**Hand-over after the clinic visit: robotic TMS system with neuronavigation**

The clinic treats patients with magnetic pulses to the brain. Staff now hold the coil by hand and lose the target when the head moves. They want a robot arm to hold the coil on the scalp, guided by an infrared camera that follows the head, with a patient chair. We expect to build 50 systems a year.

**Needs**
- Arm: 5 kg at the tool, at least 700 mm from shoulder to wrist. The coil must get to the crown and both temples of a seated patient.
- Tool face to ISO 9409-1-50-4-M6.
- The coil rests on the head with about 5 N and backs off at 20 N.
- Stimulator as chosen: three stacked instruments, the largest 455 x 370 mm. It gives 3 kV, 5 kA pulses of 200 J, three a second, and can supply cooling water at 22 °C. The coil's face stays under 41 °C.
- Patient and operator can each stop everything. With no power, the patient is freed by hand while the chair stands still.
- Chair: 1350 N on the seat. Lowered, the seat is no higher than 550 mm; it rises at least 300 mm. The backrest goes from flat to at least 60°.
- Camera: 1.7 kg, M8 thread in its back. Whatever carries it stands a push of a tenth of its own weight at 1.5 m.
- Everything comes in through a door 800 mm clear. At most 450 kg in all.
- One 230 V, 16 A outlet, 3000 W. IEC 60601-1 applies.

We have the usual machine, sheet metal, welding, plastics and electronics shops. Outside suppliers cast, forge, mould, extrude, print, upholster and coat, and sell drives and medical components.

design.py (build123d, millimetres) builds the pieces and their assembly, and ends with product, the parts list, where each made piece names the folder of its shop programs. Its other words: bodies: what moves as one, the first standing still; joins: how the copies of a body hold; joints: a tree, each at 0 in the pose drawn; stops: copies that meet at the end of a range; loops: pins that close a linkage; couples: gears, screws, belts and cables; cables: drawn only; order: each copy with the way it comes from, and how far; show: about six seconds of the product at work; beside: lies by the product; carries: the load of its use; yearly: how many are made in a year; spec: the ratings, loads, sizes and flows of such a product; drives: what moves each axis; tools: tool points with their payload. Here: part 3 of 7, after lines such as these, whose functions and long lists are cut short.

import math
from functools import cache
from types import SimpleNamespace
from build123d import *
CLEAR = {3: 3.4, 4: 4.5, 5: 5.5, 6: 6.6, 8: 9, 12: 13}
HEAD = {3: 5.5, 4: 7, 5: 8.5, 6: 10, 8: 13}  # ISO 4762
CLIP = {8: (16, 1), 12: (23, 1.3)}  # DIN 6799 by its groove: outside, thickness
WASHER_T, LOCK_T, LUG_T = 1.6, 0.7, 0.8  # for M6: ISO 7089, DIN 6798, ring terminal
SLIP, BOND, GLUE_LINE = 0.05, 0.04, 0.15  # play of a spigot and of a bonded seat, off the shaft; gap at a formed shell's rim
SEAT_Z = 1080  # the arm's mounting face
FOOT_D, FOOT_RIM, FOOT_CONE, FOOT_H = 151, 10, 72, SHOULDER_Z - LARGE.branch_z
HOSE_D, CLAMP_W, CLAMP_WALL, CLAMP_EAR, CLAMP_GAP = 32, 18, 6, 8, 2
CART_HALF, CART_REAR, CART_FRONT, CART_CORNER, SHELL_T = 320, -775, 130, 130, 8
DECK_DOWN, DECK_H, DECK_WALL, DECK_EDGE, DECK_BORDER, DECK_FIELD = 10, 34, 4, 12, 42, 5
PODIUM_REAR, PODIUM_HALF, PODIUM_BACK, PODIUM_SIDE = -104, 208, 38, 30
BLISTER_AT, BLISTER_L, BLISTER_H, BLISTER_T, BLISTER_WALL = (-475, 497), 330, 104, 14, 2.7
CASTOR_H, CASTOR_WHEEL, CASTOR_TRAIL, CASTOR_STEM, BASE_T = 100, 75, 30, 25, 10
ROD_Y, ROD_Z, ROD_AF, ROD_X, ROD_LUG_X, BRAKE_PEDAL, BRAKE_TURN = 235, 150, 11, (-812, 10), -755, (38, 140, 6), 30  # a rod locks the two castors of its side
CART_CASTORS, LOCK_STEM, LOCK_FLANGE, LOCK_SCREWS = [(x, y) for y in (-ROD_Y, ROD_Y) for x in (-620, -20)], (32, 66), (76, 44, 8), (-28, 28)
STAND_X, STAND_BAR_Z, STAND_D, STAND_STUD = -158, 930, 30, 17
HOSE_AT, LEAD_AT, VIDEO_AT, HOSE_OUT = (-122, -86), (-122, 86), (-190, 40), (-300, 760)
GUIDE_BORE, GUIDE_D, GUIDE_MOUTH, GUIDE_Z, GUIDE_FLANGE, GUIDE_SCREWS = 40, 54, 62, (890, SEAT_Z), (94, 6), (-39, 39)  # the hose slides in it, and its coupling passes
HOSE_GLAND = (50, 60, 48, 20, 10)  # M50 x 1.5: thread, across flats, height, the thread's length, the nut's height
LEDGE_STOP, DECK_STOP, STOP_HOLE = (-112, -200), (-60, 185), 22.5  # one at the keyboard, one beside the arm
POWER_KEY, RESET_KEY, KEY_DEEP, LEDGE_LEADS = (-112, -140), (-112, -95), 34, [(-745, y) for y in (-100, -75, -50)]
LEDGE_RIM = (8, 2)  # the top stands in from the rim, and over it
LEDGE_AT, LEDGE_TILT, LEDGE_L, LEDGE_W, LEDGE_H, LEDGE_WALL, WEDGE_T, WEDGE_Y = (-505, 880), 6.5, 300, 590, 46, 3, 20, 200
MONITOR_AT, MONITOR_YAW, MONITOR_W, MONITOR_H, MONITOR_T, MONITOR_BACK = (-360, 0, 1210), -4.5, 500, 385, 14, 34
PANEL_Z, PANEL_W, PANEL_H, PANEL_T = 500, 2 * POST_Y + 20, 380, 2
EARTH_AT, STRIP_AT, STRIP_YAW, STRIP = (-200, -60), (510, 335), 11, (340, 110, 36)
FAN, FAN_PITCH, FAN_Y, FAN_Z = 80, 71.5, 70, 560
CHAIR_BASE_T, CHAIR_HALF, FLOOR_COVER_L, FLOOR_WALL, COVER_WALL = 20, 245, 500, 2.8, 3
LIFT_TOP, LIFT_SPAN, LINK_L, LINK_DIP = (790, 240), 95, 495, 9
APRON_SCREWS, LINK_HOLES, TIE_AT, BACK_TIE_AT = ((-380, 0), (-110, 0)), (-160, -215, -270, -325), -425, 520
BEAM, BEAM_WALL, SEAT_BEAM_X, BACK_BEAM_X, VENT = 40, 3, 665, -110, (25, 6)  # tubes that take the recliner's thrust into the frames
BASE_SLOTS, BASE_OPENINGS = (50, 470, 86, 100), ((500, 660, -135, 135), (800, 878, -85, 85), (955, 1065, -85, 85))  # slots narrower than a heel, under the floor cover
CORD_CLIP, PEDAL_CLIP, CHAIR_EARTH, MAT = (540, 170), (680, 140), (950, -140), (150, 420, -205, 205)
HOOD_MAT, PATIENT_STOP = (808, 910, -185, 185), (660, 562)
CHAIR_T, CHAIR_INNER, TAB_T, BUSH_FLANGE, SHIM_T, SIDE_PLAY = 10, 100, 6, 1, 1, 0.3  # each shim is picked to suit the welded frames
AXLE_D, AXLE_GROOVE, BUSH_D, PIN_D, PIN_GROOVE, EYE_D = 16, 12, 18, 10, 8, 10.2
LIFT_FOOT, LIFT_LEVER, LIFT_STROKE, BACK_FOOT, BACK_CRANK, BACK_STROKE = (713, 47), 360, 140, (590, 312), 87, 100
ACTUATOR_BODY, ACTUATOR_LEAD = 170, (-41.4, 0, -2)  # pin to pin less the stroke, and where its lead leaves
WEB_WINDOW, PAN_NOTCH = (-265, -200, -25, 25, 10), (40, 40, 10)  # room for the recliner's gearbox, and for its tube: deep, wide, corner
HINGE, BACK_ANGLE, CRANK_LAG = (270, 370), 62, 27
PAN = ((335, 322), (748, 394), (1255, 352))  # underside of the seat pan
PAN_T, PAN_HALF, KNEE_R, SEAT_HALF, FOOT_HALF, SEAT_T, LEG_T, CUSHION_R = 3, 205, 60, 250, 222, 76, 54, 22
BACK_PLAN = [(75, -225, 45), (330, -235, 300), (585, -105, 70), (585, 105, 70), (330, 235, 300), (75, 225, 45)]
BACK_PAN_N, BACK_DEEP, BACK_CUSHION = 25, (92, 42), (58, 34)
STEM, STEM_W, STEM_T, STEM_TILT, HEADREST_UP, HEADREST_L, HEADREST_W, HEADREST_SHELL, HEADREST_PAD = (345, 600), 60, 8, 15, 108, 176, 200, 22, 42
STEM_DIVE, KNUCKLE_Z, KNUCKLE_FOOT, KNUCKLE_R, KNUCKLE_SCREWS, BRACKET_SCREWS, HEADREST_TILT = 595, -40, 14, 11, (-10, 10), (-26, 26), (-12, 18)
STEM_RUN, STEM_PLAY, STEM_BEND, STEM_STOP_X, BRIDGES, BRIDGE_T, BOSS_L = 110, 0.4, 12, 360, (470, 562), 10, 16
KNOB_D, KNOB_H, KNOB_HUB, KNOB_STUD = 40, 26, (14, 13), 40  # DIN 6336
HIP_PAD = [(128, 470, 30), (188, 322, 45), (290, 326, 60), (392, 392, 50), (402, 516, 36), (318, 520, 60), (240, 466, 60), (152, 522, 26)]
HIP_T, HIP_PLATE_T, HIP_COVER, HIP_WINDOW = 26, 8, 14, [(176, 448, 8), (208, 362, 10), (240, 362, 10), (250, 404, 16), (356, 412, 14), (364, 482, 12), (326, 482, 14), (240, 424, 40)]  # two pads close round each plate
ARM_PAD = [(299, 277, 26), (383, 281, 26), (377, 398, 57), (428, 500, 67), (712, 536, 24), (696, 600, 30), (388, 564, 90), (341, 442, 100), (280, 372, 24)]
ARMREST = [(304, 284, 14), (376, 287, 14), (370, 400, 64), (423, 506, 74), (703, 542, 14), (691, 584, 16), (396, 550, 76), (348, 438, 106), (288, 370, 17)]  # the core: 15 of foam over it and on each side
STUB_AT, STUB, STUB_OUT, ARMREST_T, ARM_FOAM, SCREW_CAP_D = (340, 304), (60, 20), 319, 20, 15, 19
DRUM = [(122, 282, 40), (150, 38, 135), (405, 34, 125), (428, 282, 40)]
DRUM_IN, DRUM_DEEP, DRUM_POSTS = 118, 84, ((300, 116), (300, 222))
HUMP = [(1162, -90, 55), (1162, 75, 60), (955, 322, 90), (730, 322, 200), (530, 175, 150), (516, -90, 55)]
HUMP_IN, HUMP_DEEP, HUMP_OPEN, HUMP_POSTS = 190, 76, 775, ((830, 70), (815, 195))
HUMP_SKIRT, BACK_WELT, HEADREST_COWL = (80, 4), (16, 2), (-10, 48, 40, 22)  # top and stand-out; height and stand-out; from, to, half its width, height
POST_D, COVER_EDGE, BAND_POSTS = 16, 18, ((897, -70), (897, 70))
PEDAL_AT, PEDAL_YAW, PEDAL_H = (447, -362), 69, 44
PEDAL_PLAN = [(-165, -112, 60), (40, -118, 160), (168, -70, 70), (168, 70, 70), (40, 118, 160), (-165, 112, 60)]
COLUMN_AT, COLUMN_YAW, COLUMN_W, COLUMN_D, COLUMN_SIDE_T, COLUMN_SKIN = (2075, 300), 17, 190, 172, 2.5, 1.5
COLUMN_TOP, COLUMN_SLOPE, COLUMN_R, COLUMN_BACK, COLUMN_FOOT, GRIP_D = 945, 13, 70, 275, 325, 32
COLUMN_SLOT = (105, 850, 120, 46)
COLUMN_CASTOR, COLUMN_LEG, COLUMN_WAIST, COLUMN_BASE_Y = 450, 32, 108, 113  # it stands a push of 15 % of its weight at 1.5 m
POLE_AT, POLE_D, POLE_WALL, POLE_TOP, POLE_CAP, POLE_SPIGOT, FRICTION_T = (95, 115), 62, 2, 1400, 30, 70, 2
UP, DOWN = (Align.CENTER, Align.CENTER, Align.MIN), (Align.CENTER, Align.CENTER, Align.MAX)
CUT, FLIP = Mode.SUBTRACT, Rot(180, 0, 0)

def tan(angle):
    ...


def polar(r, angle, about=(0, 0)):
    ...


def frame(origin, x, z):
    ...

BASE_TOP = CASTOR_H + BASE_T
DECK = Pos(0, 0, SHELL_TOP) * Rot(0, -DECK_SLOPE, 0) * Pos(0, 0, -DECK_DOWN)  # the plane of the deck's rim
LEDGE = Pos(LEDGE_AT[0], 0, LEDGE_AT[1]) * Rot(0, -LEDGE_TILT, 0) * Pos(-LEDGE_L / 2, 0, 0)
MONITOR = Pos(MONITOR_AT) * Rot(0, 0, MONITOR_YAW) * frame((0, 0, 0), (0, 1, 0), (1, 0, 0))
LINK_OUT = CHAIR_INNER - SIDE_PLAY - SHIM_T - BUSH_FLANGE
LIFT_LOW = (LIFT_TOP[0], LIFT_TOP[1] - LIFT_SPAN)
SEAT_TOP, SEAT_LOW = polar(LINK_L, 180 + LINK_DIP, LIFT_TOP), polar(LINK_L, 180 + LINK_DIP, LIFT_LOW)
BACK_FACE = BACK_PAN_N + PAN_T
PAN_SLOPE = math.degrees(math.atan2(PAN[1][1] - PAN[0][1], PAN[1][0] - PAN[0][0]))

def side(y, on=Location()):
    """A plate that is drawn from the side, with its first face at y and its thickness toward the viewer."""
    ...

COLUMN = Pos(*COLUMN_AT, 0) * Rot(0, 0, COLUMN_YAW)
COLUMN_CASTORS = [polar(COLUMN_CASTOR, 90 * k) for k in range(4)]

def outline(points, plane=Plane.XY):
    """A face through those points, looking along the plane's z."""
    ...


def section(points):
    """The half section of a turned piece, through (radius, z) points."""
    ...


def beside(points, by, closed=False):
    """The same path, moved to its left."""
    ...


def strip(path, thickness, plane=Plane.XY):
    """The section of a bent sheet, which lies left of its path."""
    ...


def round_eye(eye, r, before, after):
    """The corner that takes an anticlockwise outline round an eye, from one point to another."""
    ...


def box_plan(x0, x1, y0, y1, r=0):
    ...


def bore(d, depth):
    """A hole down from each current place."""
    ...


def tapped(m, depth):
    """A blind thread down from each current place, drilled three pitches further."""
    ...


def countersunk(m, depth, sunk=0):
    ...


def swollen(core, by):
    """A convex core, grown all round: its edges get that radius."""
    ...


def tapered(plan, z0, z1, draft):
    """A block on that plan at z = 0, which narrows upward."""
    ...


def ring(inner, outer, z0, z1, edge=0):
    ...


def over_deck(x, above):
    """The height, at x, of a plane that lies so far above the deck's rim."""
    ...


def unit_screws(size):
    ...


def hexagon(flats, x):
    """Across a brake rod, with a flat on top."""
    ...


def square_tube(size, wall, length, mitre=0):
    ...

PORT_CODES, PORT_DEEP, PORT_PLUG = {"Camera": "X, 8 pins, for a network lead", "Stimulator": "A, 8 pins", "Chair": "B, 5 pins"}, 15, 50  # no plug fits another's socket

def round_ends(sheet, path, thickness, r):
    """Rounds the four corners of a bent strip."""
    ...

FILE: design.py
def blister(plan, height, edge, draft, under=0):
    """A formed cover's outside, which has that plan at z = 0; less a wall, its tool."""
    return swollen(tapered(beside(plan, edge / math.cos(math.radians(draft)), True), -40, height - edge, draft), edge - under)


@cache
def deck_form(under=0):
    half, rear, front = CART_HALF - SHELL_T - 1, -816, 124
    plan = [(rear, -half, 80), (front, -half, 140), (front, half, 140), (rear, half, 80)]
    field = [(rear + 3 if x < 0 else x, y, r) for x, y, r in beside(plan, DECK_BORDER - 8, True)]
    drop = 220
    top = box_plan(PODIUM_REAR, 200, -PODIUM_HALF, PODIUM_HALF)
    slopes = Solid.make_wedge(200 - PODIUM_REAR + drop * tan(PODIUM_BACK), drop, 2 * (PODIUM_HALF + drop * tan(PODIUM_SIDE)), drop * tan(PODIUM_BACK), drop * tan(PODIUM_SIDE),
                              200 - PODIUM_REAR + drop * tan(PODIUM_BACK), 2 * PODIUM_HALF + drop * tan(PODIUM_SIDE))
    podium = DECK.inverse() * Pos(top[0][0] - drop * tan(PODIUM_BACK), PODIUM_HALF + drop * tan(PODIUM_SIDE), SEAT_Z - 1 - DECK_EDGE - drop) * Rot(90, 0, 0) * slopes
    with BuildPart() as form:
        add(blister(plan, DECK_H, DECK_EDGE, 4, under))
        add(blister(field, DECK_H + DECK_FIELD, DECK_EDGE, 10, under))
        add(swollen(podium & tapered(beside(plan, DECK_EDGE + 6, True), -20, 170, 4), DECK_EDGE - under))
    return form.part


DECK_HOLES = [((0, 0), FOOT_D + 3), ((STAND_X, 0), STAND_D + 4), (HOSE_AT, GUIDE_D + 2), (LEAD_AT, 20), (VIDEO_AT, 12)]
DECK_STOP_AT, LEDGE_WAYS = Pos(*DECK_STOP, SEAT_Z - 1), [Pos(*spot, DECK_H + DECK_FIELD) for spot in LEDGE_LEADS]
STOP_WAYS = ((DECK.inverse() * DECK_STOP_AT, STOP_HOLE), *[(at, 8) for at in LEDGE_WAYS])


@cache
def make_deck():
    with BuildPart() as deck:
        add(deck_form())
        add(deck_form(DECK_WALL), mode=CUT)
        split(bisect_by=Plane.XY, keep=Keep.TOP)
        for spot, d in DECK_HOLES:
            with Locations(DECK.inverse() * Pos(*spot, SEAT_Z + 5)):
                bore(d, 130 if spot[0] < 0 else 20)
        for at, d in STOP_WAYS:
            with Locations(at * Pos(0, 0, 1)):
                bore(d, DECK_WALL + 2)
    return deck.part


def formed(form, wall, trim=None):
    """The shell over a tool, cut off at z = 0 and at a box."""
    with BuildPart() as shell:
        add(form())
        add(form(wall), mode=CUT)
        extrude(outline(trim or box_plan(-2000, 2000, -2000, 2000)), 500, mode=Mode.INTERSECT)
    return shell.part


def side_blister_form(under=0):
    return blister(box_plan(-BLISTER_L / 2, BLISTER_L / 2, -BLISTER_H / 2, BLISTER_H / 2, BLISTER_H / 2 - 2), BLISTER_T, 10, 40, under)


@cache
def make_side_blister():
    return formed(side_blister_form, BLISTER_WALL)


def ledge_form(under=0):
    plan, (inset, step) = box_plan(-LEDGE_L / 2, LEDGE_L / 2, -LEDGE_W / 2, LEDGE_W / 2, 36), LEDGE_RIM
    with BuildPart() as form:
        add(blister(plan, LEDGE_H - step, 6, 5, under))
        add(blister(beside(plan, inset, True), LEDGE_H, 6, 5, under))
    return form.part


LEDGE_SWITCHES = [Pos(*spot, LEDGE_H) for spot in (LEDGE_STOP, POWER_KEY, RESET_KEY)]


@cache
def make_ledge():
    with BuildPart() as ledge:
        add(formed(ledge_form, LEDGE_WALL))
        with Locations(*LEDGE_SWITCHES):
            bore(STOP_HOLE, LEDGE_WALL + 1)
    return ledge.part


@cache
def make_ledge_wedge():
    rear, front = [(LEDGE * Pos(x, 0, LEDGE_H - LEDGE_WALL)).position for x in (-75, 120)]
    with BuildPart() as wedge:
        extrude(outline([(rear.X, rear.Z), *[(p.X, over_deck(p.X, DECK_H + DECK_FIELD)) for p in (rear, front)], (front.X, front.Z)]), WEDGE_T)
    return wedge.part


# ---------------------------------------------------------------- cart: bought units
@cache
def make_castor_head():
    with BuildPart() as head:
        revolve(section([(0, -10), (8.5, -10), (8.5, -7.9), (6, -7.9), (6, -5), (22, -5), (22, 0, 2), (6, 0), (6, CASTOR_STEM, -1), (0, CASTOR_STEM)]), Axis.Z)
    return head.part


@cache
def castor_fork(top):
    axle, root = (CASTOR_TRAIL, CASTOR_WHEEL / 2 - CASTOR_H), top - 1.8
    with BuildPart() as fork:
        revolve(section(box_plan(6.1, 22, top - 2.5, top)), Axis.Z)
        for y in (-17, 14.5):
            extrude(outline([(14, root), (-14, root), round_eye(axle, 10, (-14, root), (14, root))], Plane.XZ.offset(y)), 2.5)
        with Locations(Pos(axle[0], 0, axle[1]) * Rot(90, 0, 0)):
            Cylinder(4, 40)
    return fork.part


@cache
def make_castor_fork():
    with BuildPart() as fork:
        add(castor_fork(-5.2))
        extrude(strip([(15, -8), (48, -18, 10), (79, -28)], 2.5, Plane.XZ), 14, both=True)  # brake pedal
    return fork.part


def make_lock_fork():
    return castor_fork(-LOCK_FLANGE[2] - 0.2)


@cache
def make_lock_stem():
    """The cam in it presses a shoe on the tyre and locks the swivel."""
    (d, high), low = LOCK_STEM, -LOCK_FLANGE[2]
    with BuildPart() as stem:
        extrude(outline(box_plan(-LOCK_FLANGE[0] / 2, LOCK_FLANGE[0] / 2, -LOCK_FLANGE[1] / 2, LOCK_FLANGE[1] / 2, 16)), low)
        revolve(section([(0, low - 5), (8.5, low - 5), (8.5, low - 2.9), (6, low - 2.9), (6, 0), (d / 2, 0), (d / 2, high, -1), (0, high)]), Axis.Z)
        with Locations(Pos(0, 0, ROD_Z - CASTOR_H) * Rot(0, 90, 0)):
            Cylinder(10.05, d, mode=CUT)
        with Locations(*[(x, 0) for x in LOCK_SCREWS]):
            bore(6, -low)
    return stem.part


@cache
def make_lock_cam():
    with BuildPart() as cam:
        with Locations(Rot(0, 90, 0)):
            Cylinder(10, 24)
        extrude(hexagon(ROD_AF + 0.1, 0), LOCK_STEM[0], both=True, mode=CUT)
    return cam.part


@cache
def make_castor_wheel():
    with BuildPart() as wheel:
        half = [(4.1, 14.3), (9.2, 14.3), (9.2, 6.25), (0.37 * CASTOR_WHEEL, 6.25), (0.37 * CASTOR_WHEEL, 12.5), (CASTOR_WHEEL / 2, 12.5, 5)]
        axle = Pos(CASTOR_TRAIL, 0, CASTOR_WHEEL / 2 - CASTOR_H) * Rot(90, 0, 0)
        revolve(axle * section([*half, *[(r, -z, *edge) for r, z, *edge in half[::-1]]]), Axis(axle.position, (0, 1, 0)))
    return wheel.part


@cache
def make_unit(size):
    """A closed case with two feet for M6 screws."""
    feet = unit_screws(size)
    with BuildPart() as unit:
        Box(*size, align=UP)
        fillet(unit.edges().filter_by(Axis.Z), 6)
        with Locations(*[(x * (1 - 2 / math.hypot(x, y)), y * (1 - 2 / math.hypot(x, y))) for x, y in feet]):
            Box(*((40, 18) if feet[0][1] else (18, 40)), 3, align=UP)
        with Locations(*[(x, y, 3) for x, y in feet]):
            bore(CLEAR[6], 3)
        with Locations(*[(-size[0] / 2, 0, size[2] * k / 10) for k in range(5, 9)]):
            Box(3, size[1] * 0.6, 4, mode=CUT)  # vents
    return unit.part


@cache
def make_fan():
    with BuildPart() as fan:
        with BuildSketch():
            RectangleRounded(FAN, FAN, 4)
            Circle(38.2, mode=CUT)
            Circle(17.5)
            with PolarLocations(27, 7):
                Rectangle(26, 9, rotation=20)
            with GridLocations(FAN_PITCH, FAN_PITCH, 2, 2):
                Circle(CLEAR[4] / 2, mode=CUT)
        extrude(amount=-25)
    return fan.part


@cache
def make_stop_button():
    with BuildPart() as button:
        revolve(section([(0, -47), (10, -47), (10, -14), (11, -14), (11, 0), (14.75, 0), (14.75, 11), (9, 11), (9, 20), (20, 20), (20, 39, 8), (0, 39)]), Axis.Z)
    return button.part


def make_stop_nut():
    return ring(22, 30, -6, 0, 0.5)


@cache
def make_panel_key():
    with BuildPart() as key:
        revolve(section([(0, -KEY_DEEP), (9.5, -KEY_DEEP), (9.5, -14), (11, -14), (11, 0), (12.5, 0), (12.5, 2, -1), (9, 2), (9, 1.5), (8, 1.5), (8, 2), (0, 2)]), Axis.Z)
    return key.part


@cache
def make_patient_stop():
    with BuildPart() as button:
        revolve(section([(0, -10), (3, -10), (3, 0), (20, 0), (20, 22, 2), (12, 22), (12, 26), (22, 26), (22, 38, 8), (0, 38)]), Axis.Z)
    return button.part


@cache
def make_inlet():
    with BuildPart() as inlet:
        Box(31, 51.5, 3, align=UP)
        Box(27.2, 47.2, 22, align=DOWN)
        with Locations((0, 0, -PANEL_T - 0.1)):
            Box(28.3, 12, 4, align=DOWN)  # snaps
        with Locations((0, -13.5, 3)):
            Box(23, 15, 17, align=DOWN, mode=CUT)
        with Locations((0, 14, 3)):
            Box(19, 13, 3, align=UP)  # rocker
    return inlet.part


@cache
def make_lock_washer():
    with BuildPart() as washer:
        with BuildSketch():
            Circle(5.5)
            Circle(3.2, mode=CUT)
            with PolarLocations(5.5, 12):
                Rectangle(2, 0.8, mode=CUT)
        extrude(amount=LOCK_T)
    return washer.part


LUG_END = (19, 0, 2)


@cache
def make_earth_lug():
    with BuildPart() as lug:
        with BuildSketch():
            Circle(6)
            Rectangle(11, 4, align=(Align.MIN, Align.CENTER))
            Circle(3.2, mode=CUT)
        extrude(amount=LUG_T)
        with Locations(Pos(LUG_END) * Rot(0, 90, 0)):
            Cylinder(1.9, 10, align=DOWN)
    return lug.part


@cache
def make_port_socket():
    with BuildPart() as socket:
        revolve(section([(0, -PORT_DEEP), (8, -PORT_DEEP), (8, 0), (10, 0), (10, 4, -0.4), (6, 4), (6, -5), (0, -5)]), Axis.Z)
    return socket.part


@cache
def make_port_plug():
    with BuildPart() as plug:
        revolve(section([(0, -5), (6, -5, -0.5), (6, 4.2), (10, 4.2, -0.5), (10, 10), (9.5, 10), (9.5, PORT_PLUG - 10), (8.5, PORT_PLUG - 10), (8.5, PORT_PLUG, -2), (0, PORT_PLUG)]), Axis.Z)
    return plug.part


@cache
def thin_nut(d, flats, height):
    """It lies under its panel."""
    with BuildPart() as nut:
        with BuildSketch():
            RegularPolygon(flats / 2, 6, major_radius=False)
            Circle(d / 2, mode=CUT)
        extrude(amount=-height)
    return nut.part


def make_port_nut():
    return thin_nut(16, 19, 3)


def make_gland_nut():
    return thin_nut(*HOSE_GLAND[:2], HOSE_GLAND[4])


@cache
def make_hose_gland():
    d, flats, high, length, nut = HOSE_GLAND
    with BuildPart() as gland:
        revolve(section([(HOSE_D / 2 + 5, -length, 1.5), (d / 2, -length, -0.7), (d / 2, 0), (d / 2 + 1, 0), (d / 2 + 1, 18), (flats / 2 - 1, 18), (flats / 2 - 1, high, 10), (HOSE_D / 2, high, 2),
                         (HOSE_D / 2, high / 2), (HOSE_D / 2 + 2, 0)]), Axis.Z)
        add(Pos(0, 0, nut) * make_gland_nut())
    return gland.part


VESA_Y = 26
VESA = MONITOR * Pos(0, VESA_Y, MONITOR_T / 2 + MONITOR_BACK)
VESA_HOLES = [(x, y) for x in (-50, 50) for y in (-50, 50)]  # VESA 100


@cache
def make_monitor():
    back = MONITOR_T / 2 + MONITOR_BACK
    with BuildPart() as monitor:
        Box(MONITOR_W, MONITOR_H, MONITOR_T)
        fillet(monitor.edges().filter_by(Axis.Z), 6)
        extrude(outline(box_plan(-165, 165, -186, 128, 20), Plane.XY.offset(MONITOR_T / 2)), MONITOR_BACK, taper=18)
        with Locations((0, 4, -MONITOR_T / 2)):
            Box(MONITOR_W - 24, MONITOR_H - 36, 3, mode=CUT)  # screen
        with Locations((0, 108, back)), GridLocations(14, 0, 19, 1):
            Box(7, 14, 4, mode=CUT)  # vents
        with Locations((0, -150, back)):
            Box(250, 34, 20, mode=CUT)  # sockets' bay
        with Locations(*[(x, y + VESA_Y, back) for x, y in VESA_HOLES]):
            bore(4, 9)
    return monitor.part

@cache
def make_monitor_arm():
    low, high, head = (STAND_X - 16, 1054), (-256, 1226), (VESA * Pos(0, 0, 9)).position
    with BuildPart() as arm:
        with Locations((STAND_X, 0, STAND_BAR_Z)):
            Cylinder(STAND_D / 2, low[1] - STAND_BAR_Z, align=UP)
            Cylinder(6, STAND_STUD, align=DOWN)
        with Locations(*[Pos(x, 0, z) * Rot(90, 0, 0) for x, z in (low, high)]):
            Cylinder(23, 56)
        extrude(strip(beside([low, high], -20), 40, Plane.XZ), 24, both=True)
        with Locations(*[frame((low[0], y, low[1]), (high[0] - low[0], 0, high[1] - low[1]), (0, 1, 0)) * Pos(48, 0, 0) for y in (-24, 24)]):
            Box(34, 22, 16, mode=CUT)  # pockets over its friction screw
        extrude(strip(beside([high, (head.X, head.Z)], -13), 26, Plane.XZ), 14, both=True)
        with Locations(VESA):
            Box(118, 118, 4, align=UP)
            Cylinder(30, 34, align=UP)
        with Locations(*[VESA * Pos(x, y, 4) for x, y in VESA_HOLES]):
            bore(CLEAR[4], 4)
    return arm.part


PLUG_D, PLUG_IN = 37, 17
STRIP_PLUGS = [(-110, 22), (-30, -22), (40, 22), (115, -22)]


@cache
def make_power_strip():
    with BuildPart() as case:
        Box(*STRIP, align=UP)
        fillet(case.edges().filter_by(Axis.Z), 14)
        fillet(case.edges().group_by(Axis.Z)[-1], 4)
        with Locations(*[(x, y, STRIP[2]) for x, y in STRIP_PLUGS]):
            bore(PLUG_D, PLUG_IN)
    return case.part


@cache
def make_mains_plug():
    with BuildPart() as plug:
        revolve(section([(0, -PLUG_IN), (PLUG_D / 2, -PLUG_IN, -1), (PLUG_D / 2, 6), (7, 34, 2), (0, 34)]), Axis.Z)
    return plug.part


@cache
def make_keyboard():
    with BuildPart() as keyboard:
        extrude(outline(box_plan(-72, 72, -220, 220, 8)), 14)
        with Locations((0, 0, 14)):
            Box(116, 414, 5, align=UP)
            with GridLocations(20, 0, 5, 1):
                Box(4, 420, 5, align=UP, mode=CUT)
            with GridLocations(0, 19, 1, 21):
                Box(120, 4, 5, align=UP, mode=CUT)
    return keyboard.part


@cache
def make_mouse():
    with BuildPart() as mouse:
        add(blister(box_plan(-55, 55, -30, 30, 28), 32, 20, 5))
        split(bisect_by=Plane.XY, keep=Keep.TOP)
    return mouse.part


# ---------------------------------------------------------------- chair: lift and frames, all
def pan_z(x, above=0):
    (x0, z0), (x1, z1) = PAN[:2] if x < PAN[1][0] else PAN[1:]
    return z0 + (x - x0) * (z1 - z0) / (x1 - x0) + above


def plate(points, thickness, holes=()):
    """A flat piece with round holes, each (place, diameter)."""
    with BuildPart() as piece:
        extrude(outline(points), thickness)
        for spot, d in holes:
            with Locations((*spot, thickness)):
                bore(d, thickness)
    return piece.part


CHAIR_BOX, CHAIR_BOX_AT = (130, 200, 80), (1010, 0)
CHAIR_BOX_SCREWS = [(CHAIR_BOX_AT[0] + x, y) for x, y in unit_screws(CHAIR_BOX)]


P_CLIPS = {7: (10, 1.2, 11.5, 16.5, 4), 16: (12, 1.4, 16, 22, 5)}  # by the cable: width, thickness, to the screw, to the end, screw
CLIP_SPOTS = {d: Pos(*spot, CHAIR_BASE_T) * Rot(0, 0, -90) for d, spot in ((7, CORD_CLIP), (16, PEDAL_CLIP))}
BAND_FOOT = Pos(HUMP[0][0] - COVER_WALL, 0, CHAIR_BASE_T / 2) * Rot(0, 90, 0)
BAND_POST_L = HUMP[2][1] - COVER_WALL - CHAIR_BASE_T


@cache
def chair_base_blank():
    wide, narrow, step, (start, end, width, pitch) = CHAIR_HALF - 9, HUMP_IN - 5, FLOOR_COVER_L - 4, BASE_SLOTS
    half = [(10, -wide, 40), (step, -wide, 10), (step, -narrow, 10), (1130, -narrow, 30), (1130, -30, 10), (BAND_FOOT.position.X, -30, 6)]
    with BuildPart() as base:
        extrude(outline([*half, *[(x, -y, r) for x, y, r in half[::-1]]]), CHAIR_BASE_T)
        with BuildSketch():
            with Locations(((start + end) / 2, 0)), GridLocations(0, pitch, 1, 4):
                RectangleRounded(end - start, width, 30)
            for opening in BASE_OPENINGS:
                add(outline(box_plan(*opening, 30)))
        extrude(amount=CHAIR_BASE_T, mode=CUT)
        with Locations(*[(x, y, CHAIR_BASE_T) for x, y in [*CHAIR_BOX_SCREWS, CHAIR_EARTH]]):
            bore(6, CHAIR_BASE_T)
    return base.part


@cache
def make_chair_base():
    with BuildPart() as base:
        add(chair_base_blank())
        with Locations(BAND_FOOT):
            tapped(5, 11)
        for d, at in CLIP_SPOTS.items():
            with Locations(at * Pos(P_CLIPS[d][2], 0, 0)):
                tapped(P_CLIPS[d][4], 11)
    return base.part


@cache
def make_p_clip(d):
    width, t, screw, end, m = P_CLIPS[d]
    with BuildPart() as clip:
        with BuildSketch(Plane.XZ):
            with Locations((0, d / 2 + t)):
                Circle(d / 2 + t)
            Rectangle(end, 2 * t + 0.2, align=Align.MIN)
            with Locations((0, d / 2 + t)):
                Circle(d / 2, mode=CUT)
            with Locations((0, t)):
                Rectangle(end, 0.2, align=Align.MIN, mode=CUT)
        extrude(amount=width / 2, both=True)
        with Locations((screw, 0, 5)):
            bore(m + 0.35, 5)
    return clip.part


@cache
def make_safety_mat():
    return plate(box_plan(*MAT, 15), 4)


@cache
def make_hood_mat():
    return plate(box_plan(*HOOD_MAT, 10), 4, [(spot, 12) for spot in BAND_POSTS])


@cache
def make_beam(length):
    with BuildPart() as beam:
        add(square_tube(BEAM, BEAM_WALL, length))
        with Locations(Pos(0, -BEAM / 2, VENT[0]) * Rot(90, 0, 0)):
            bore(VENT[1], BEAM_WALL)  # lets the air out in welding and baking
    return beam.part


SEAT_BEAM = Pos(SEAT_BEAM_X, pan_z(SEAT_BEAM_X)) * Rot(0, 0, PAN_SLOPE) * Pos(0, -BEAM / 2)
BACK_BEAM = Pos(BACK_BEAM_X, BACK_PAN_N - BEAM / 2)


def round_beam(at, *corners):
    """Points of a lug, in halves of the beam's width from its middle."""
    return [(*tuple((at * Pos(x * BEAM / 2, y * BEAM / 2)).position)[:2], *r) for x, y, *r in corners]


NOTCH = ((1, 1), (1, -1, BEAM_WALL + 1), (-1, -1, BEAM_WALL + 1), (-1, 1))


@cache
def make_lift_bracket():
    rear, front = (LIFT_TOP[0] - 85, CHAIR_BASE_T), (LIFT_TOP[0] + 95, CHAIR_BASE_T)
    return plate([rear, front, (LIFT_TOP[0] + 32, LIFT_TOP[1] + 30, 26), (LIFT_TOP[0] - 30, LIFT_TOP[1] + 30, 26)], CHAIR_T, [(LIFT_TOP, AXLE_D), (LIFT_LOW, AXLE_D)])


@cache
def make_base_lug():
    rear, front = (LIFT_FOOT[0] - 12, CHAIR_BASE_T), (LIFT_FOOT[0] + 55, CHAIR_BASE_T)
    return plate([rear, front, round_eye(LIFT_FOOT, 11.5, front, rear)], TAB_T, [(LIFT_FOOT, PIN_D)])


LINK_EYES, LINK_WEB = [((0, 0), BUSH_D), ((-LINK_L, 0), BUSH_D)], (24, 8, 50)  # the web: height, thickness, short of each eye


@cache
def make_upper_link():
    return plate([(28, -30, 24), (28, 30, 24), (-120, 58, 100), (60 - LINK_L, 58, 60), (-LINK_L - 28, 30, 24), (-LINK_L - 28, -40, 24)], CHAIR_T, [*LINK_EYES, *[(spot, 5) for spot in APRON_SCREWS], *[((x, -3), 32) for x in LINK_HOLES]])


@cache
def make_link_apron():
    """It hides both links from the side."""
    return plate([(-385, -126, 16), (-105, -126, 16), (-70, 20, 16), (-130, 56, 40), (-372, 56, 12), (-420, -10, 30)], COVER_WALL, [(spot, CLEAR[5]) for spot in APRON_SCREWS])


def make_apron_washer():
    return ring(5.3, 10, 0, 1)


@cache
def make_link_tie():
    return plate(box_plan(-20, 20, CHAIR_T - LINK_OUT, LINK_OUT - CHAIR_T), LINK_WEB[1])


@cache
def make_lower_link():
    return plate(box_plan(-LINK_L - 22, 22, -22, 22, 20), CHAIR_T, LINK_EYES)


@cache
def make_link_web():
    with BuildPart() as web:
        add(plate(box_plan(LINK_WEB[2] - LINK_L, -LINK_WEB[2], CHAIR_T - LINK_OUT, LINK_OUT - CHAIR_T), LINK_WEB[1]))
        extrude(outline(box_plan(*WEB_WINDOW)), LINK_WEB[1], mode=CUT)
    return web.part


@cache
def make_link_lug():
    eye, rear, front = (-LIFT_LEVER, 0), (-LIFT_LEVER - 60, LINK_WEB[0]), (-LIFT_LEVER + 10.5, LINK_WEB[0])
    return plate([front, rear, round_eye(eye, 10, rear, front)], TAB_T, [(eye, PIN_D)])


@cache
def make_seat_rail():
    end, neck = 1215, (SEAT_TOP[0] - 44, 230, 100)
    return plate([(SEAT_LOW[0] - 34, SEAT_LOW[1] - 28, 26), (SEAT_LOW[0] + 34, SEAT_LOW[1] - 28, 26), (342, 200, 60), (470, 292, 100), (PAN[1][0], PAN[1][1] - 46, 200), (end, pan_z(end, -24), 8), (end, pan_z(end)),
                  (*PAN[1], KNEE_R), PAN[0], round_eye(HINGE, 26, PAN[0], neck), neck], CHAIR_T, [(SEAT_LOW, AXLE_D), (SEAT_TOP, AXLE_D), (HINGE, AXLE_D)])


def pan_path():
    return [PAN[0], (*PAN[1], KNEE_R), (PAN[2][0] - 12, pan_z(PAN[2][0] - 12))]


@cache
def make_seat_pan():
    deep, wide, r = PAN_NOTCH
    rear_edge = Plane(Pos(*PAN[0]) * Rot(0, 0, PAN_SLOPE) * Rot(-90, 0, 0))
    with BuildPart() as pan:
        extrude(strip(pan_path(), PAN_T), PAN_HALF, both=True)
        round_ends(pan, pan_path(), PAN_T, 60)
        extrude(outline(box_plan(-deep, deep, -wide / 2, wide / 2, r), rear_edge), 2 * PAN_T, both=True, mode=CUT)
    return pan.part


@cache
def make_seat_lug():
    rear, (heel, *ahead) = (BACK_FOOT[0] - 12, pan_z(BACK_FOOT[0] - 12)), round_beam(SEAT_BEAM, (1.6, -1.8, 8), (1.6, 1), *NOTCH)
    return plate([heel, *ahead, rear, round_eye(BACK_FOOT, 11.5, rear, heel)], TAB_T, [(BACK_FOOT, PIN_D)])


STUB_SCREWS = (-20, 20)


@cache
def make_stub():
    with BuildPart() as stub:
        Box(*STUB, STUB_OUT - CHAIR_INNER - CHAIR_T, align=UP)
        with Locations(*[(x, 0, STUB_OUT - CHAIR_INNER - CHAIR_T) for x in STUB_SCREWS]):
            tapped(8, 18)
    return stub.part


def hip_plate_plan(play=0):
    top, rear, front = STUB_AT[1] + STUB[1] / 2, STUB_AT[0] - STUB[0] / 2 + 3, STUB_AT[0] + STUB[0] / 2 - 3
    edge = beside(HIP_PAD, HIP_COVER, True)
    return beside([*edge[:2], (rear, 341, 6), (rear, top), (front, top), (front, 390, 20), *edge[4:]], -play, True)


@cache
def make_hip_plate():
    with BuildPart() as hip:
        add(plate(hip_plate_plan(), HIP_PLATE_T, [(HINGE, 24)]))
        extrude(outline(HIP_WINDOW), HIP_PLATE_T, mode=CUT)
    return hip.part


@cache
def make_back_arm():
    start, low = (-BACK_PLAN[0][0] - 5, BACK_PAN_N), (-130, -28, 100)
    return plate([start, (-BACK_TIE_AT - 22, BACK_PAN_N), (-BACK_TIE_AT - 22, 10, 5), low, (24, -24, 22), (24, 24, 22)], CHAIR_T, [((0, 0), BUSH_D)])


CRANK_EYE = polar(BACK_CRANK, 270 - CRANK_LAG + BACK_ANGLE)


@cache
def make_back_crank():
    """Its inner edge runs straight from the eye to the pan: the actuator's 6 kN give less than 90 MPa."""
    root, heel = (-BACK_PLAN[0][0] - 5, BACK_PAN_N), (-5, -90, 40)
    return plate([root, *round_beam(BACK_BEAM, *NOTCH, (-2, 1), (-2, -1.7, 12)), (-80, -54, 60), heel, round_eye(CRANK_EYE, 10, heel, root)], CHAIR_T, [(CRANK_EYE, PIN_D)])


@cache
def make_back_pan():
    with BuildPart() as pan:
        add(plate(BACK_PLAN, PAN_T, [((BRIDGES[1], 0), CLEAR[8])]))
        with BuildSketch():
            with Locations((STEM_STOP_X + STEM_RUN / 2, 0)):
                SlotOverall(STEM_RUN + HEAD[6] + 0.1, HEAD[6] + 1)  # the stem's stop runs in it
        extrude(amount=PAN_T, mode=CUT)
    return pan.part


@cache
def make_stem_bridge():
    inside, high = STEM_W / 2 + 0.3, STEM_PLAY + STEM_T
    return plate([(-40, 0), (-inside, 0), (-inside, high), (inside, high), (inside, 0), (40, 0), (40, high + 6, 4), (-40, high + 6, 4)], BRIDGE_T)


def make_knob_boss():
    return ring(8, POST_D, 0, BOSS_L)  # M8


STEM_Z, STEM_BACK = BACK_FACE + STEM_PLAY, KNUCKLE_Z - KNUCKLE_FOOT - STEM_T  # its back, on the backrest and behind the headrest
ON_STEM = Pos(STEM[1], BACK_FACE) * Rot(0, 0, -STEM_TILT) * Pos(HEADREST_UP, STEM_T) * Rot(-90, 0, 0)
STEM_STOP = Pos(STEM_STOP_X, STEM_Z) * Rot(90, 0, 0)


def stem_path():
    end = (ON_STEM * Pos(22, 0, STEM_BACK)).position
    return [(STEM[0], STEM_Z), (STEM_DIVE, STEM_Z, STEM_BEND), (STEM_DIVE, end.Y + (end.X - STEM_DIVE) * tan(STEM_TILT), STEM_BEND + STEM_T), (end.X, end.Y)]


@cache
def make_headrest_stem():
    with BuildPart() as stem:
        extrude(strip(stem_path(), STEM_T), STEM_W / 2, both=True)
        with Locations(*[ON_STEM * Pos(x, 0, STEM_BACK + STEM_T) for x in KNUCKLE_SCREWS]):
            bore(CLEAR[6], STEM_T)
        with Locations(STEM_STOP):
            bore(6, STEM_T)  # M6
    return stem.part


@cache
def make_knob_grip():
    with BuildPart() as knob:
        with BuildSketch(Plane.XY.offset(KNOB_HUB[1])) as star:
            Circle(KNOB_D / 2)
            with PolarLocations(0.56 * KNOB_D, 7):
                Circle(0.15 * KNOB_D, mode=CUT)
            fillet(star.vertices(), 0.06 * KNOB_D)
        extrude(amount=KNOB_H - KNOB_HUB[1])
        with Locations((0, 0, KNOB_H - 0.9 * KNOB_D)):
            Sphere(0.9 * KNOB_D, mode=Mode.INTERSECT)
        Cylinder(KNOB_HUB[0] / 2, KNOB_HUB[1], align=UP)
        Cylinder(4.5, 15, align=UP, mode=CUT)
    return knob.part


@cache
def make_knob_stud():
    with BuildPart() as stud:
        revolve(section([(0, -KNOB_STUD), (4, -KNOB_STUD, -0.75), (4, 0), (4.5, 0), (4.5, 15), (0, 15)]), Axis.Z)
    return stud.part


@cache
def make_knuckle():
    """Its axis is y."""
    with BuildPart() as knuckle:
        extrude(outline([(-17, -KNUCKLE_FOOT), (17, -KNUCKLE_FOOT), (17, -3, 2), round_eye((0, 0), KNUCKLE_R, (17, -3), (-17, -3)), (-17, -3, 2)], Plane.XZ), 12, both=True)
        with Locations(Rot(90, 0, 0)):
            Cylinder(4.03, 24, mode=CUT)
        with Locations(*[Pos(x, 0, -KNUCKLE_FOOT) * FLIP for x in KNUCKLE_SCREWS]):
            bore(6, 9)
    return knuckle.part


@cache
def make_knuckle_bracket():
    top = -KNUCKLE_Z - HEADREST_SHELL
    with BuildPart() as bracket:
        extrude(outline(box_plan(-35, 35, -28, 28, 8), Plane.XY.offset(top)), -4)
        for y in (-18, 12.1):
            extrude(outline([(-KNUCKLE_R, top), (-KNUCKLE_R, -KNUCKLE_R, KNUCKLE_R - 0.01), (KNUCKLE_R, -KNUCKLE_R, KNUCKLE_R - 0.01), (KNUCKLE_R, top)], Plane.XZ.offset(y)), 5.9)
        with Locations(Rot(90, 0, 0)):
            Cylinder(4, 30)
        with Locations(*[(x, 0, top) for x in BRACKET_SCREWS]):
            bore(CLEAR[6], 4)
    return bracket.part


AXLE_HALF = CHAIR_INNER + CHAIR_T + SHIM_T + SIDE_PLAY
AXLE_END = AXLE_HALF + 5


def make_pivot_shim():
    return ring(AXLE_D, 22, -SHIM_T / 2, SHIM_T / 2)


def axle_profile():
    r, low, wide = AXLE_D / 2 - 0.02, AXLE_GROOVE / 2, CLIP[AXLE_GROOVE][1] + 0.05
    half = [(r, AXLE_HALF), (low, AXLE_HALF), (low, AXLE_HALF + wide), (r, AXLE_HALF + wide), (r, AXLE_END, -0.8), (0, AXLE_END)]
    return [*[(p[0], -p[1], *p[2:]) for p in half[::-1]], *half]


@cache
def make_axle():
    with BuildPart() as axle:
        revolve(section(axle_profile()), Axis.Z)
    return axle.part


PIN_HALF = 14.1


def pin_profile():
    r, low, wide = PIN_D / 2 - 0.02, PIN_GROOVE / 2, CLIP[PIN_GROOVE][1] + 0.05
    return [(0, -PIN_HALF - 3), (7, -PIN_HALF - 3, -0.5), (7, -PIN_HALF), (r, -PIN_HALF), (r, PIN_HALF), (low, PIN_HALF), (low, PIN_HALF + wide), (r, PIN_HALF + wide), (r, PIN_HALF + 4, -0.6), (0, PIN_HALF + 4)]


@cache
def make_actuator_pin():
    with BuildPart() as pin:
        revolve(section(pin_profile()), Axis.Z)
    return pin.part


@cache
def make_bush():
    with BuildPart() as bush:
        revolve(section([(AXLE_D / 2, -11), (BUSH_D / 2, -11), (BUSH_D / 2, 0), (12, 0), (12, BUSH_FLANGE), (AXLE_D / 2, BUSH_FLANGE)]), Axis.Z)
    return bush.part


@cache
def make_actuator(stroke):
    top = ACTUATOR_BODY + stroke - 21.6
    with BuildPart() as housing:
        extrude(outline(box_plan(-72, 26, -26, 26, 25.99), Plane.XY.offset(18)), 45)  # gearbox
        fillet(housing.edges().group_by(Axis.Z)[0] + housing.edges().group_by(Axis.Z)[-1], 2.5)
        extrude(outline([(-14, 20), (-14, -14, 13.99), (14, -14, 13.99), (14, 20)], Plane.XZ), 14, both=True)  # rear eye
        with Locations((0, 0, -2)):
            Box(56, 6.2, 28, mode=CUT)
        with Locations(Rot(90, 0, 0)):
            Cylinder(EYE_D / 2, 30, mode=CUT)
        with Locations((ACTUATOR_LEAD[0], 0, 13)):
            Cylinder(5, 12)  # cable gland
            Cylinder(2.5, 30)
        revolve(section([(0, 63), (19, 63), (19, top - 14), (20.5, top - 14), (20.5, top), (0, top)]), Axis.Z)
        with Locations((0, 0, top)):
            bore(25.3, top - 61)
    return housing.part


@cache
def make_actuator_motor():
    with BuildPart() as motor:
        with Locations((-46, 0, 63)):
            Cylinder(21, 92, align=UP)
        fillet(motor.edges().group_by(Axis.Z)[-1], 3)
    return motor.part


@cache
def make_actuator_rod(stroke, lug, deep):
    eye = ACTUATOR_BODY + stroke
    with BuildPart() as rod:
        revolve(section([(0, 63), (12.5, 63), (12.5, eye + 12.5, -2), (0, eye + 12.5)]), Axis.Z)
        with Locations(Pos(0, 0, eye) * Rot(90, 0, 0)):
            Cylinder(10, 28)  # as wide as the rear eye
        with Locations((0, 0, eye - deep)):
            Box(50, lug + 0.2, 2 * deep + 5, align=UP, mode=CUT)
        with Locations(Pos(0, 0, eye) * Rot(90, 0, 0)):
            Cylinder(EYE_D / 2, 30, mode=CUT)
    return rod.part


DRUM_POST_L, HUMP_POST_L = (out - COVER_WALL - CHAIR_INNER - CHAIR_T for out in (DRUM_IN + DRUM_DEEP, HUMP_IN + HUMP_DEEP))


@cache
def make_cover_post(length):
    with BuildPart() as post:
        Cylinder(POST_D / 2, length, align=UP)
        with Locations((0, 0, length)):
            if length > 20:
                tapped(5, 11)
            else:
                bore(5, length)  # M5
    return post.part


# ---------------------------------------------------------------- chair: covers and cushions
def floor_cover_form(under=0):
    with BuildPart() as form:
        add(blister(box_plan(0, FLOOR_COVER_L + 80, -CHAIR_HALF, CHAIR_HALF, 45), CHAIR_BASE_T + FLOOR_WALL, 8, 4, under))
        add(swollen(Solid.make_cone(50, 38, 30, Plane((70, 10, 0))), 8 - under))  # round boss
        add(swollen(tapered([(40, -130, 9), (112, -62, 9), (62, -72, 9)], 12, 20, 5), 8 - under))  # arrow
    return form.part


@cache
def make_floor_cover():
    return formed(floor_cover_form, FLOOR_WALL, box_plan(-10, FLOOR_COVER_L, -300, 300))


@cache
def hump_form(under=0):
    top, proud = HUMP_SKIRT
    with BuildPart() as form:
        add(blister(HUMP, HUMP_DEEP, COVER_EDGE, 20, under))
        add(blister(box_plan(HUMP[5][0] + 12, HUMP[0][0] - 4, HUMP[0][1] - 20, top, 55), HUMP_DEEP + proud, COVER_EDGE, 20, under))  # skirt
    return form.part


def drum_form(under=0):
    return blister(DRUM, DRUM_DEEP, COVER_EDGE, 9, under)


def side_cover(form, deep, posts):
    with BuildPart() as cover:
        add(formed(form, COVER_WALL, box_plan(0, 2000, 0, 2000)))
        with Locations(*[(*spot, deep) for spot in posts]):
            bore(CLEAR[5], COVER_WALL + 1)
    return cover.part


def other_hand(piece):
    with BuildPart() as mirrored:
        add(piece)
        mirror(about=Plane.XY, mode=Mode.REPLACE)
    return mirrored.part


@cache
def make_near_hood():
    return side_cover(hump_form, HUMP_DEEP, HUMP_POSTS)


@cache
def make_far_hood():
    return other_hand(make_near_hood())


@cache
def make_near_drum():
    return side_cover(drum_form, DRUM_DEEP, DRUM_POSTS)


@cache
def make_far_drum():
    return other_hand(make_near_drum())


BAND_SCREWS = [*[Pos(x, y, HUMP[2][1]) for x, y in BAND_POSTS], BAND_FOOT * Pos(0, 0, COVER_WALL)]


def hood_band_path():
    return [(HUMP[0][0], 0), *HUMP[1:3], (HUMP_OPEN + 30, HUMP[2][1])]


def drum_band_path():
    (x0, z0, r), (x1, z1, _) = DRUM[:2]
    return [(x0 + (x1 - x0) * 1.2 * r / (z0 - z1), z0 - 1.2 * r), DRUM[1], (x1 + 125, z1 + (DRUM[2][1] - z1) * 125 / (DRUM[2][0] - x1))]


@cache
def make_hood_band():
    with BuildPart() as band:
        extrude(strip(hood_band_path(), COVER_WALL), HUMP_IN - 0.5, both=True)
        with Locations(*[side(0).inverse() * at for at in BAND_SCREWS]):
            bore(CLEAR[5] + 1, COVER_WALL)
    return band.part


@cache
def make_drum_band():
    with BuildPart() as band:
        extrude(strip(drum_band_path(), COVER_WALL), DRUM_IN - GLUE_LINE, both=True)
    return band.part


def roofed(plan, roof, edge, draft, floor):
    """A cushion's or a shell's convex core: its plan at z = 0, under a roof line that is seen from the side."""
    block = tapered(beside(plan, edge / math.cos(math.radians(draft)), True), -floor, max(z for _, z in roof), draft)
    under = beside(roof, -edge)
    return block & Solid.extrude(outline([*under, (under[-1][0], -2 * floor), (under[0][0], -2 * floor)], Plane.XZ.offset(-400)), Vector(0, -800, 0))


def under_seat():
    """All that lies under the seat pan's top, in the cushion's place."""
    path = [(x, pan_z(x) - PAN[0][1], *r) for x, *r in ((200,), (PAN[1][0], KNEE_R), (1350,))]
    return Solid.extrude(outline([*beside(path, PAN_T), (1350, -120), (200, -120)], Plane.XZ.offset(-400)), Vector(0, -800, 0))


@cache
def seat_form():
    plan = [(PAN[0][0], -SEAT_HALF, 60), (800, -SEAT_HALF, 400), (PAN[2][0], -FOOT_HALF, 70), (PAN[2][0], FOOT_HALF, 70), (800, SEAT_HALF, 400), (PAN[0][0], SEAT_HALF, 60)]
    roof = [(x, pan_z(x, t) - PAN[0][1]) for x, t in ((280, SEAT_T), (PAN[1][0] - 20, SEAT_T), (1310, LEG_T))]
    return swollen(roofed(plan, roof, CUSHION_R, 2, 30), CUSHION_R)


@cache
def make_seat_cushion():
    with BuildPart() as cushion:
        add(seat_form())
        add(under_seat(), mode=CUT)
    return cushion.part


@cache
def back_cushion_form():
    roof = [(40, BACK_CUSHION[0] - 14), (190, BACK_CUSHION[0]), (620, BACK_CUSHION[1])]
    high, proud = BACK_WELT
    with BuildPart() as form:
        add(swollen(roofed(BACK_PLAN, roof, CUSHION_R, 5, 30), CUSHION_R))
        add(pad(beside(BACK_PLAN, -proud, True), high, 5))  # welt
    return form.part


@cache
def stem_room():
    with BuildPart() as room:
        add(tapered(box_plan(STEM[0] - 12, STEM[1] + 20, -STEM_W / 2 - 6, STEM_W / 2 + 6, 6), 0, STEM_T + 1.5, 5))
        for x in BRIDGES:
            add(tapered(box_plan(x - BRIDGE_T, x + BRIDGE_T, -46, 46, 4), 0, STEM_T + 7.5, 5))
    return room.part


@cache
def make_back_cushion():
    with BuildPart() as cushion:
        add(back_cushion_form())
        split(bisect_by=Plane.XY, keep=Keep.TOP)
        add(stem_room(), mode=CUT)
    return cushion.part


def back_shell_form(under=0):
    plan = [(-40, BACK_PLAN[0][1] + 4, 70), *BACK_PLAN[1:5], (-40, BACK_PLAN[5][1] - 4, 70)]
    roof = [(-80, BACK_DEEP[0]), (170, BACK_DEEP[0]), (620, BACK_DEEP[1] - 8)]
    return swollen(roofed(plan, roof, COVER_EDGE, 22, 40), COVER_EDGE - under)


KNOB_WAY, KNOB_HOLE = Pos(BRIDGES[1], 0, BACK_DEEP[1] + 10), KNOB_HUB[0] + 4


@cache
def make_back_shell():
    with BuildPart() as shell:
        add(formed(back_shell_form, COVER_WALL, box_plan(BACK_PLAN[0][0] + 30, 700, -300, 300)))
        with Locations(KNOB_WAY):
            bore(KNOB_HOLE, 30)
    return shell.part


def pad(plan, thickness, edge):
    with BuildPart() as cushion:
        extrude(outline(plan), thickness, taper=3)
        fillet(cushion.edges().group_by(Axis.Z)[-1], edge)
    return cushion.part


HEADREST_PLAN = [(-HEADREST_L / 2, -HEADREST_W / 2 + 12, 45), (HEADREST_L / 2, -HEADREST_W / 2, 55), (HEADREST_L / 2, HEADREST_W / 2, 55), (-HEADREST_L / 2, HEADREST_W / 2 - 12, 45)]


@cache
def make_headrest_pad():
    return pad(HEADREST_PLAN, HEADREST_PAD, 28)


@cache
def make_headrest_shell():
    """Its z runs toward the back."""
    with BuildPart() as shell:
        add(pad(HEADREST_PLAN, HEADREST_SHELL, 16))
        extrude(outline(beside(HEADREST_PLAN, 12, True)), HEADREST_SHELL - 4, mode=CUT)
        extrude(outline(box_plan(-38, 38, -24, 24, 8)), HEADREST_SHELL - 3)
        low, high, half, deep = HEADREST_COWL
        extrude(strip([(low, -half), (high, -half, 12), (high, half, 12), (low, half)], COVER_WALL, Plane.XY.offset(HEADREST_SHELL)), deep)  # cowl round the tilt joint
        with Locations(*[(x, 0, HEADREST_SHELL) for x in BRACKET_SCREWS]):
            bore(7, 11)  # for heat-set inserts
    return shell.part


@cache
def hip_room():
    return tapered(hip_plate_plan(0.3), 0, HIP_PLATE_T / 2, 1)


def hip_form():
    return pad(HIP_PAD, HIP_T, 20)


@cache
def make_near_hip_pad():
    """The half that looks toward the near side: outside on the near plate, inside on the far one."""
    with BuildPart() as cushion:
        add(hip_form())
        add(hip_room(), mode=CUT)
    return cushion.part


@cache
def make_far_hip_pad():
    return other_hand(make_near_hip_pad())


ARMREST_HOLES = [Pos(STUB_AT[0] + x, STUB_AT[1], ARMREST_T) for x in STUB_SCREWS]


@cache
def make_near_armrest():
    with BuildPart() as arm:
        extrude(outline(ARMREST), ARMREST_T)
        with Locations(*ARMREST_HOLES):
            countersunk(8, ARMREST_T)
    return arm.part


@cache
def make_far_armrest():
    with BuildPart() as arm:
        add(other_hand(make_near_armrest()))
        with Locations(PATIENT_STOP):
            tapped(6, 12)
    return arm.part


@cache
def make_near_arm_pad():
    """It is foamed all round its core."""
    with BuildPart() as cushion:
        add(Pos(0, 0, ARMREST_T / 2) * pad(ARM_PAD, ARMREST_T / 2 + ARM_FOAM, 16))
        mirror(about=Plane.XY.offset(ARMREST_T / 2))
        extrude(outline(ARMREST), ARMREST_T, mode=CUT)
        with Locations(STUB_AT):
            Box(STUB[0] + 0.4, STUB[1] + 0.4, ARM_FOAM, align=DOWN, mode=CUT)
        with Locations(*ARMREST_HOLES):
            Cylinder(SCREW_CAP_D / 2, ARM_FOAM, align=UP, mode=CUT)
    return cushion.part


@cache
def make_far_arm_pad():
    with BuildPart() as cushion:
        add(other_hand(make_near_arm_pad()))
        with Locations(PATIENT_STOP):
            Cylinder(20.5, ARM_FOAM, align=UP, mode=CUT)
    return cushion.part


@cache
def make_screw_cap():
    with BuildPart() as cap:
        revolve(section([(SCREW_CAP_D / 2 - 1.5, 0), (SCREW_CAP_D / 2 + 0.2, 0, -0.7), (SCREW_CAP_D / 2 + 0.2, ARM_FOAM - 0.5, 1), (0, ARM_FOAM - 0.5), (0, ARM_FOAM - 2), (SCREW_CAP_D / 2 - 1.5, ARM_FOAM - 2)]), Axis.Z)
    return cap.part


PEDAL_KEYS = {"round": [((96, 4), 0)], "oval": [((30, 76), -18), ((30, -76), 18)], "small": [((8, 0), 0)], "pedal": [((-92, 0), 0)]}
KEY_SIZES = {"round": (92, 92, 45.9), "oval": (66, 34, 16.9), "small": (26, 26, 12.9), "pedal": (118, 190, 40)}


@cache
def make_pedal_body():
    with BuildPart() as body:
        add(pad(PEDAL_PLAN, PEDAL_H, 14))
        extrude(outline(beside(PEDAL_PLAN, 8, True)), PEDAL_H - 8, mode=CUT)
        with Locations(*[(x, way * y) for x, y in ((-120, 45), (-55, 45), (15, 32), (100, 52)) for way in (-1, 1)]):
            Cylinder(6, PEDAL_H - 7, align=UP)  # they take a foot's weight to the floor
        with BuildSketch(Plane.XY.offset(PEDAL_H)):
            for kind, spots in PEDAL_KEYS.items():
                with Locations(*[Pos(spot) * Rot(0, 0, turn) for spot, turn in spots]):
                    RectangleRounded(*(size + 0.4 for size in KEY_SIZES[kind][:2]), KEY_SIZES[kind][2] + 0.2)
        extrude(amount=-3, mode=CUT)
        with Locations(*[(*spot, PEDAL_H) for spots in PEDAL_KEYS.values() for spot, _ in spots]):
            bore(8, 8)  # leads
        with Locations(Pos(PEDAL_PLAN[2][0], 0, 16) * Rot(0, 90, 0)):
            bore(17, 10)
    return body.part


@cache
def make_pedal_key(kind):
    with BuildPart() as key:
        with BuildSketch():
            RectangleRounded(*KEY_SIZES[kind])
        extrude(amount=9)
        fillet(key.edges().group_by(Axis.Z)[-1], 4)
    return key.part


# ---------------------------------------------------------------- camera column
def column_top(y):
    return COLUMN_TOP + y * tan(COLUMN_SLOPE)


def column_side(x):
    return COLUMN * frame((x, 0, 0), (0, 1, 0), (1, 0, 0))


COLUMN_IN, GRIP_AT = COLUMN_W - 2 * COLUMN_SIDE_T, (COLUMN_BACK - 26, column_top(COLUMN_BACK - 26) - 24)
ON_COLUMN_TOP = Pos(POLE_AT[1], column_top(POLE_AT[1]) - 3, COLUMN_IN / 2) * Rot(0, 0, COLUMN_SLOPE) * Rot(-90, 0, 0)


@cache
def make_column_base():
    leg = [(COLUMN_CASTOR + COLUMN_LEG, -COLUMN_LEG, 26), (COLUMN_CASTOR + COLUMN_LEG, COLUMN_LEG, 26), (COLUMN_WAIST, COLUMN_WAIST, 150)]
    star = [(*tuple((Rot(0, 0, 90 * k) * Pos(x, y)).position)[:2], r) for k in range(4) for x, y, r in leg]
    return plate(star, BASE_T, [*[(spot, CLEAR[12]) for spot in COLUMN_CASTORS], ((0, POLE_AT[1] - COLUMN_BASE_Y), POLE_D + 0.4)])


@cache
def make_column_side():
    return plate([(0, BASE_TOP), (COLUMN_BACK, BASE_TOP), (COLUMN_BACK, COLUMN_FOOT - 18, 24), (COLUMN_D, COLUMN_FOOT + 10, 36), (COLUMN_D, column_top(COLUMN_D) - 54, 25),
                  (COLUMN_BACK, column_top(COLUMN_BACK) - 48, 16), (COLUMN_BACK, column_top(COLUMN_BACK), 16), (0, COLUMN_TOP, COLUMN_R)], COLUMN_SIDE_T)


def column_front_path():
    return [(COLUMN_D + 14, column_top(COLUMN_D + 14) - 3), (3, column_top(3) - 3, COLUMN_R - 3), (3, BASE_TOP)]


def column_rear_path():
    return [(COLUMN_BACK - 3, BASE_TOP), (COLUMN_BACK - 3, COLUMN_FOOT - 20, 21), (COLUMN_D - 3, COLUMN_FOOT + 8, 39), (COLUMN_D - 3, column_top(COLUMN_D) - 8)]


@cache
def make_column_front():
    x, z, w, h = COLUMN_SLOT
    with BuildPart() as front:
        extrude(strip(column_front_path(), COLUMN_SKIN), COLUMN_IN)
        with BuildSketch(Plane(ON_COLUMN_TOP)):  # the pole passes aslant, and is welded here too
            SlotOverall(POLE_D + 2.7, POLE_D + 0.4)
        extrude(amount=-COLUMN_SKIN, mode=CUT)
        extrude(outline([(z, (COLUMN_IN - w) / 2, 4), (z - h, (COLUMN_IN - w) / 2 + 12, 36), (z - h, (COLUMN_IN + w) / 2 - 12, 36), (z, (COLUMN_IN + w) / 2, 4)], Plane.YZ), 8, mode=CUT)  # hand hold
    return front.part


@cache
def make_column_rear():
    with BuildPart() as rear:
        extrude(strip(column_rear_path(), COLUMN_SKIN), COLUMN_IN)
    return rear.part


def make_column_grip():
    return ring(GRIP_D - 4, GRIP_D, 0, COLUMN_IN)

def make_pole():
    """It stands in the base's hole, and is welded from both sides before the casing goes round it."""
    return ring(POLE_D - 2 * POLE_WALL, POLE_D, 0, POLE_TOP - CASTOR_H)
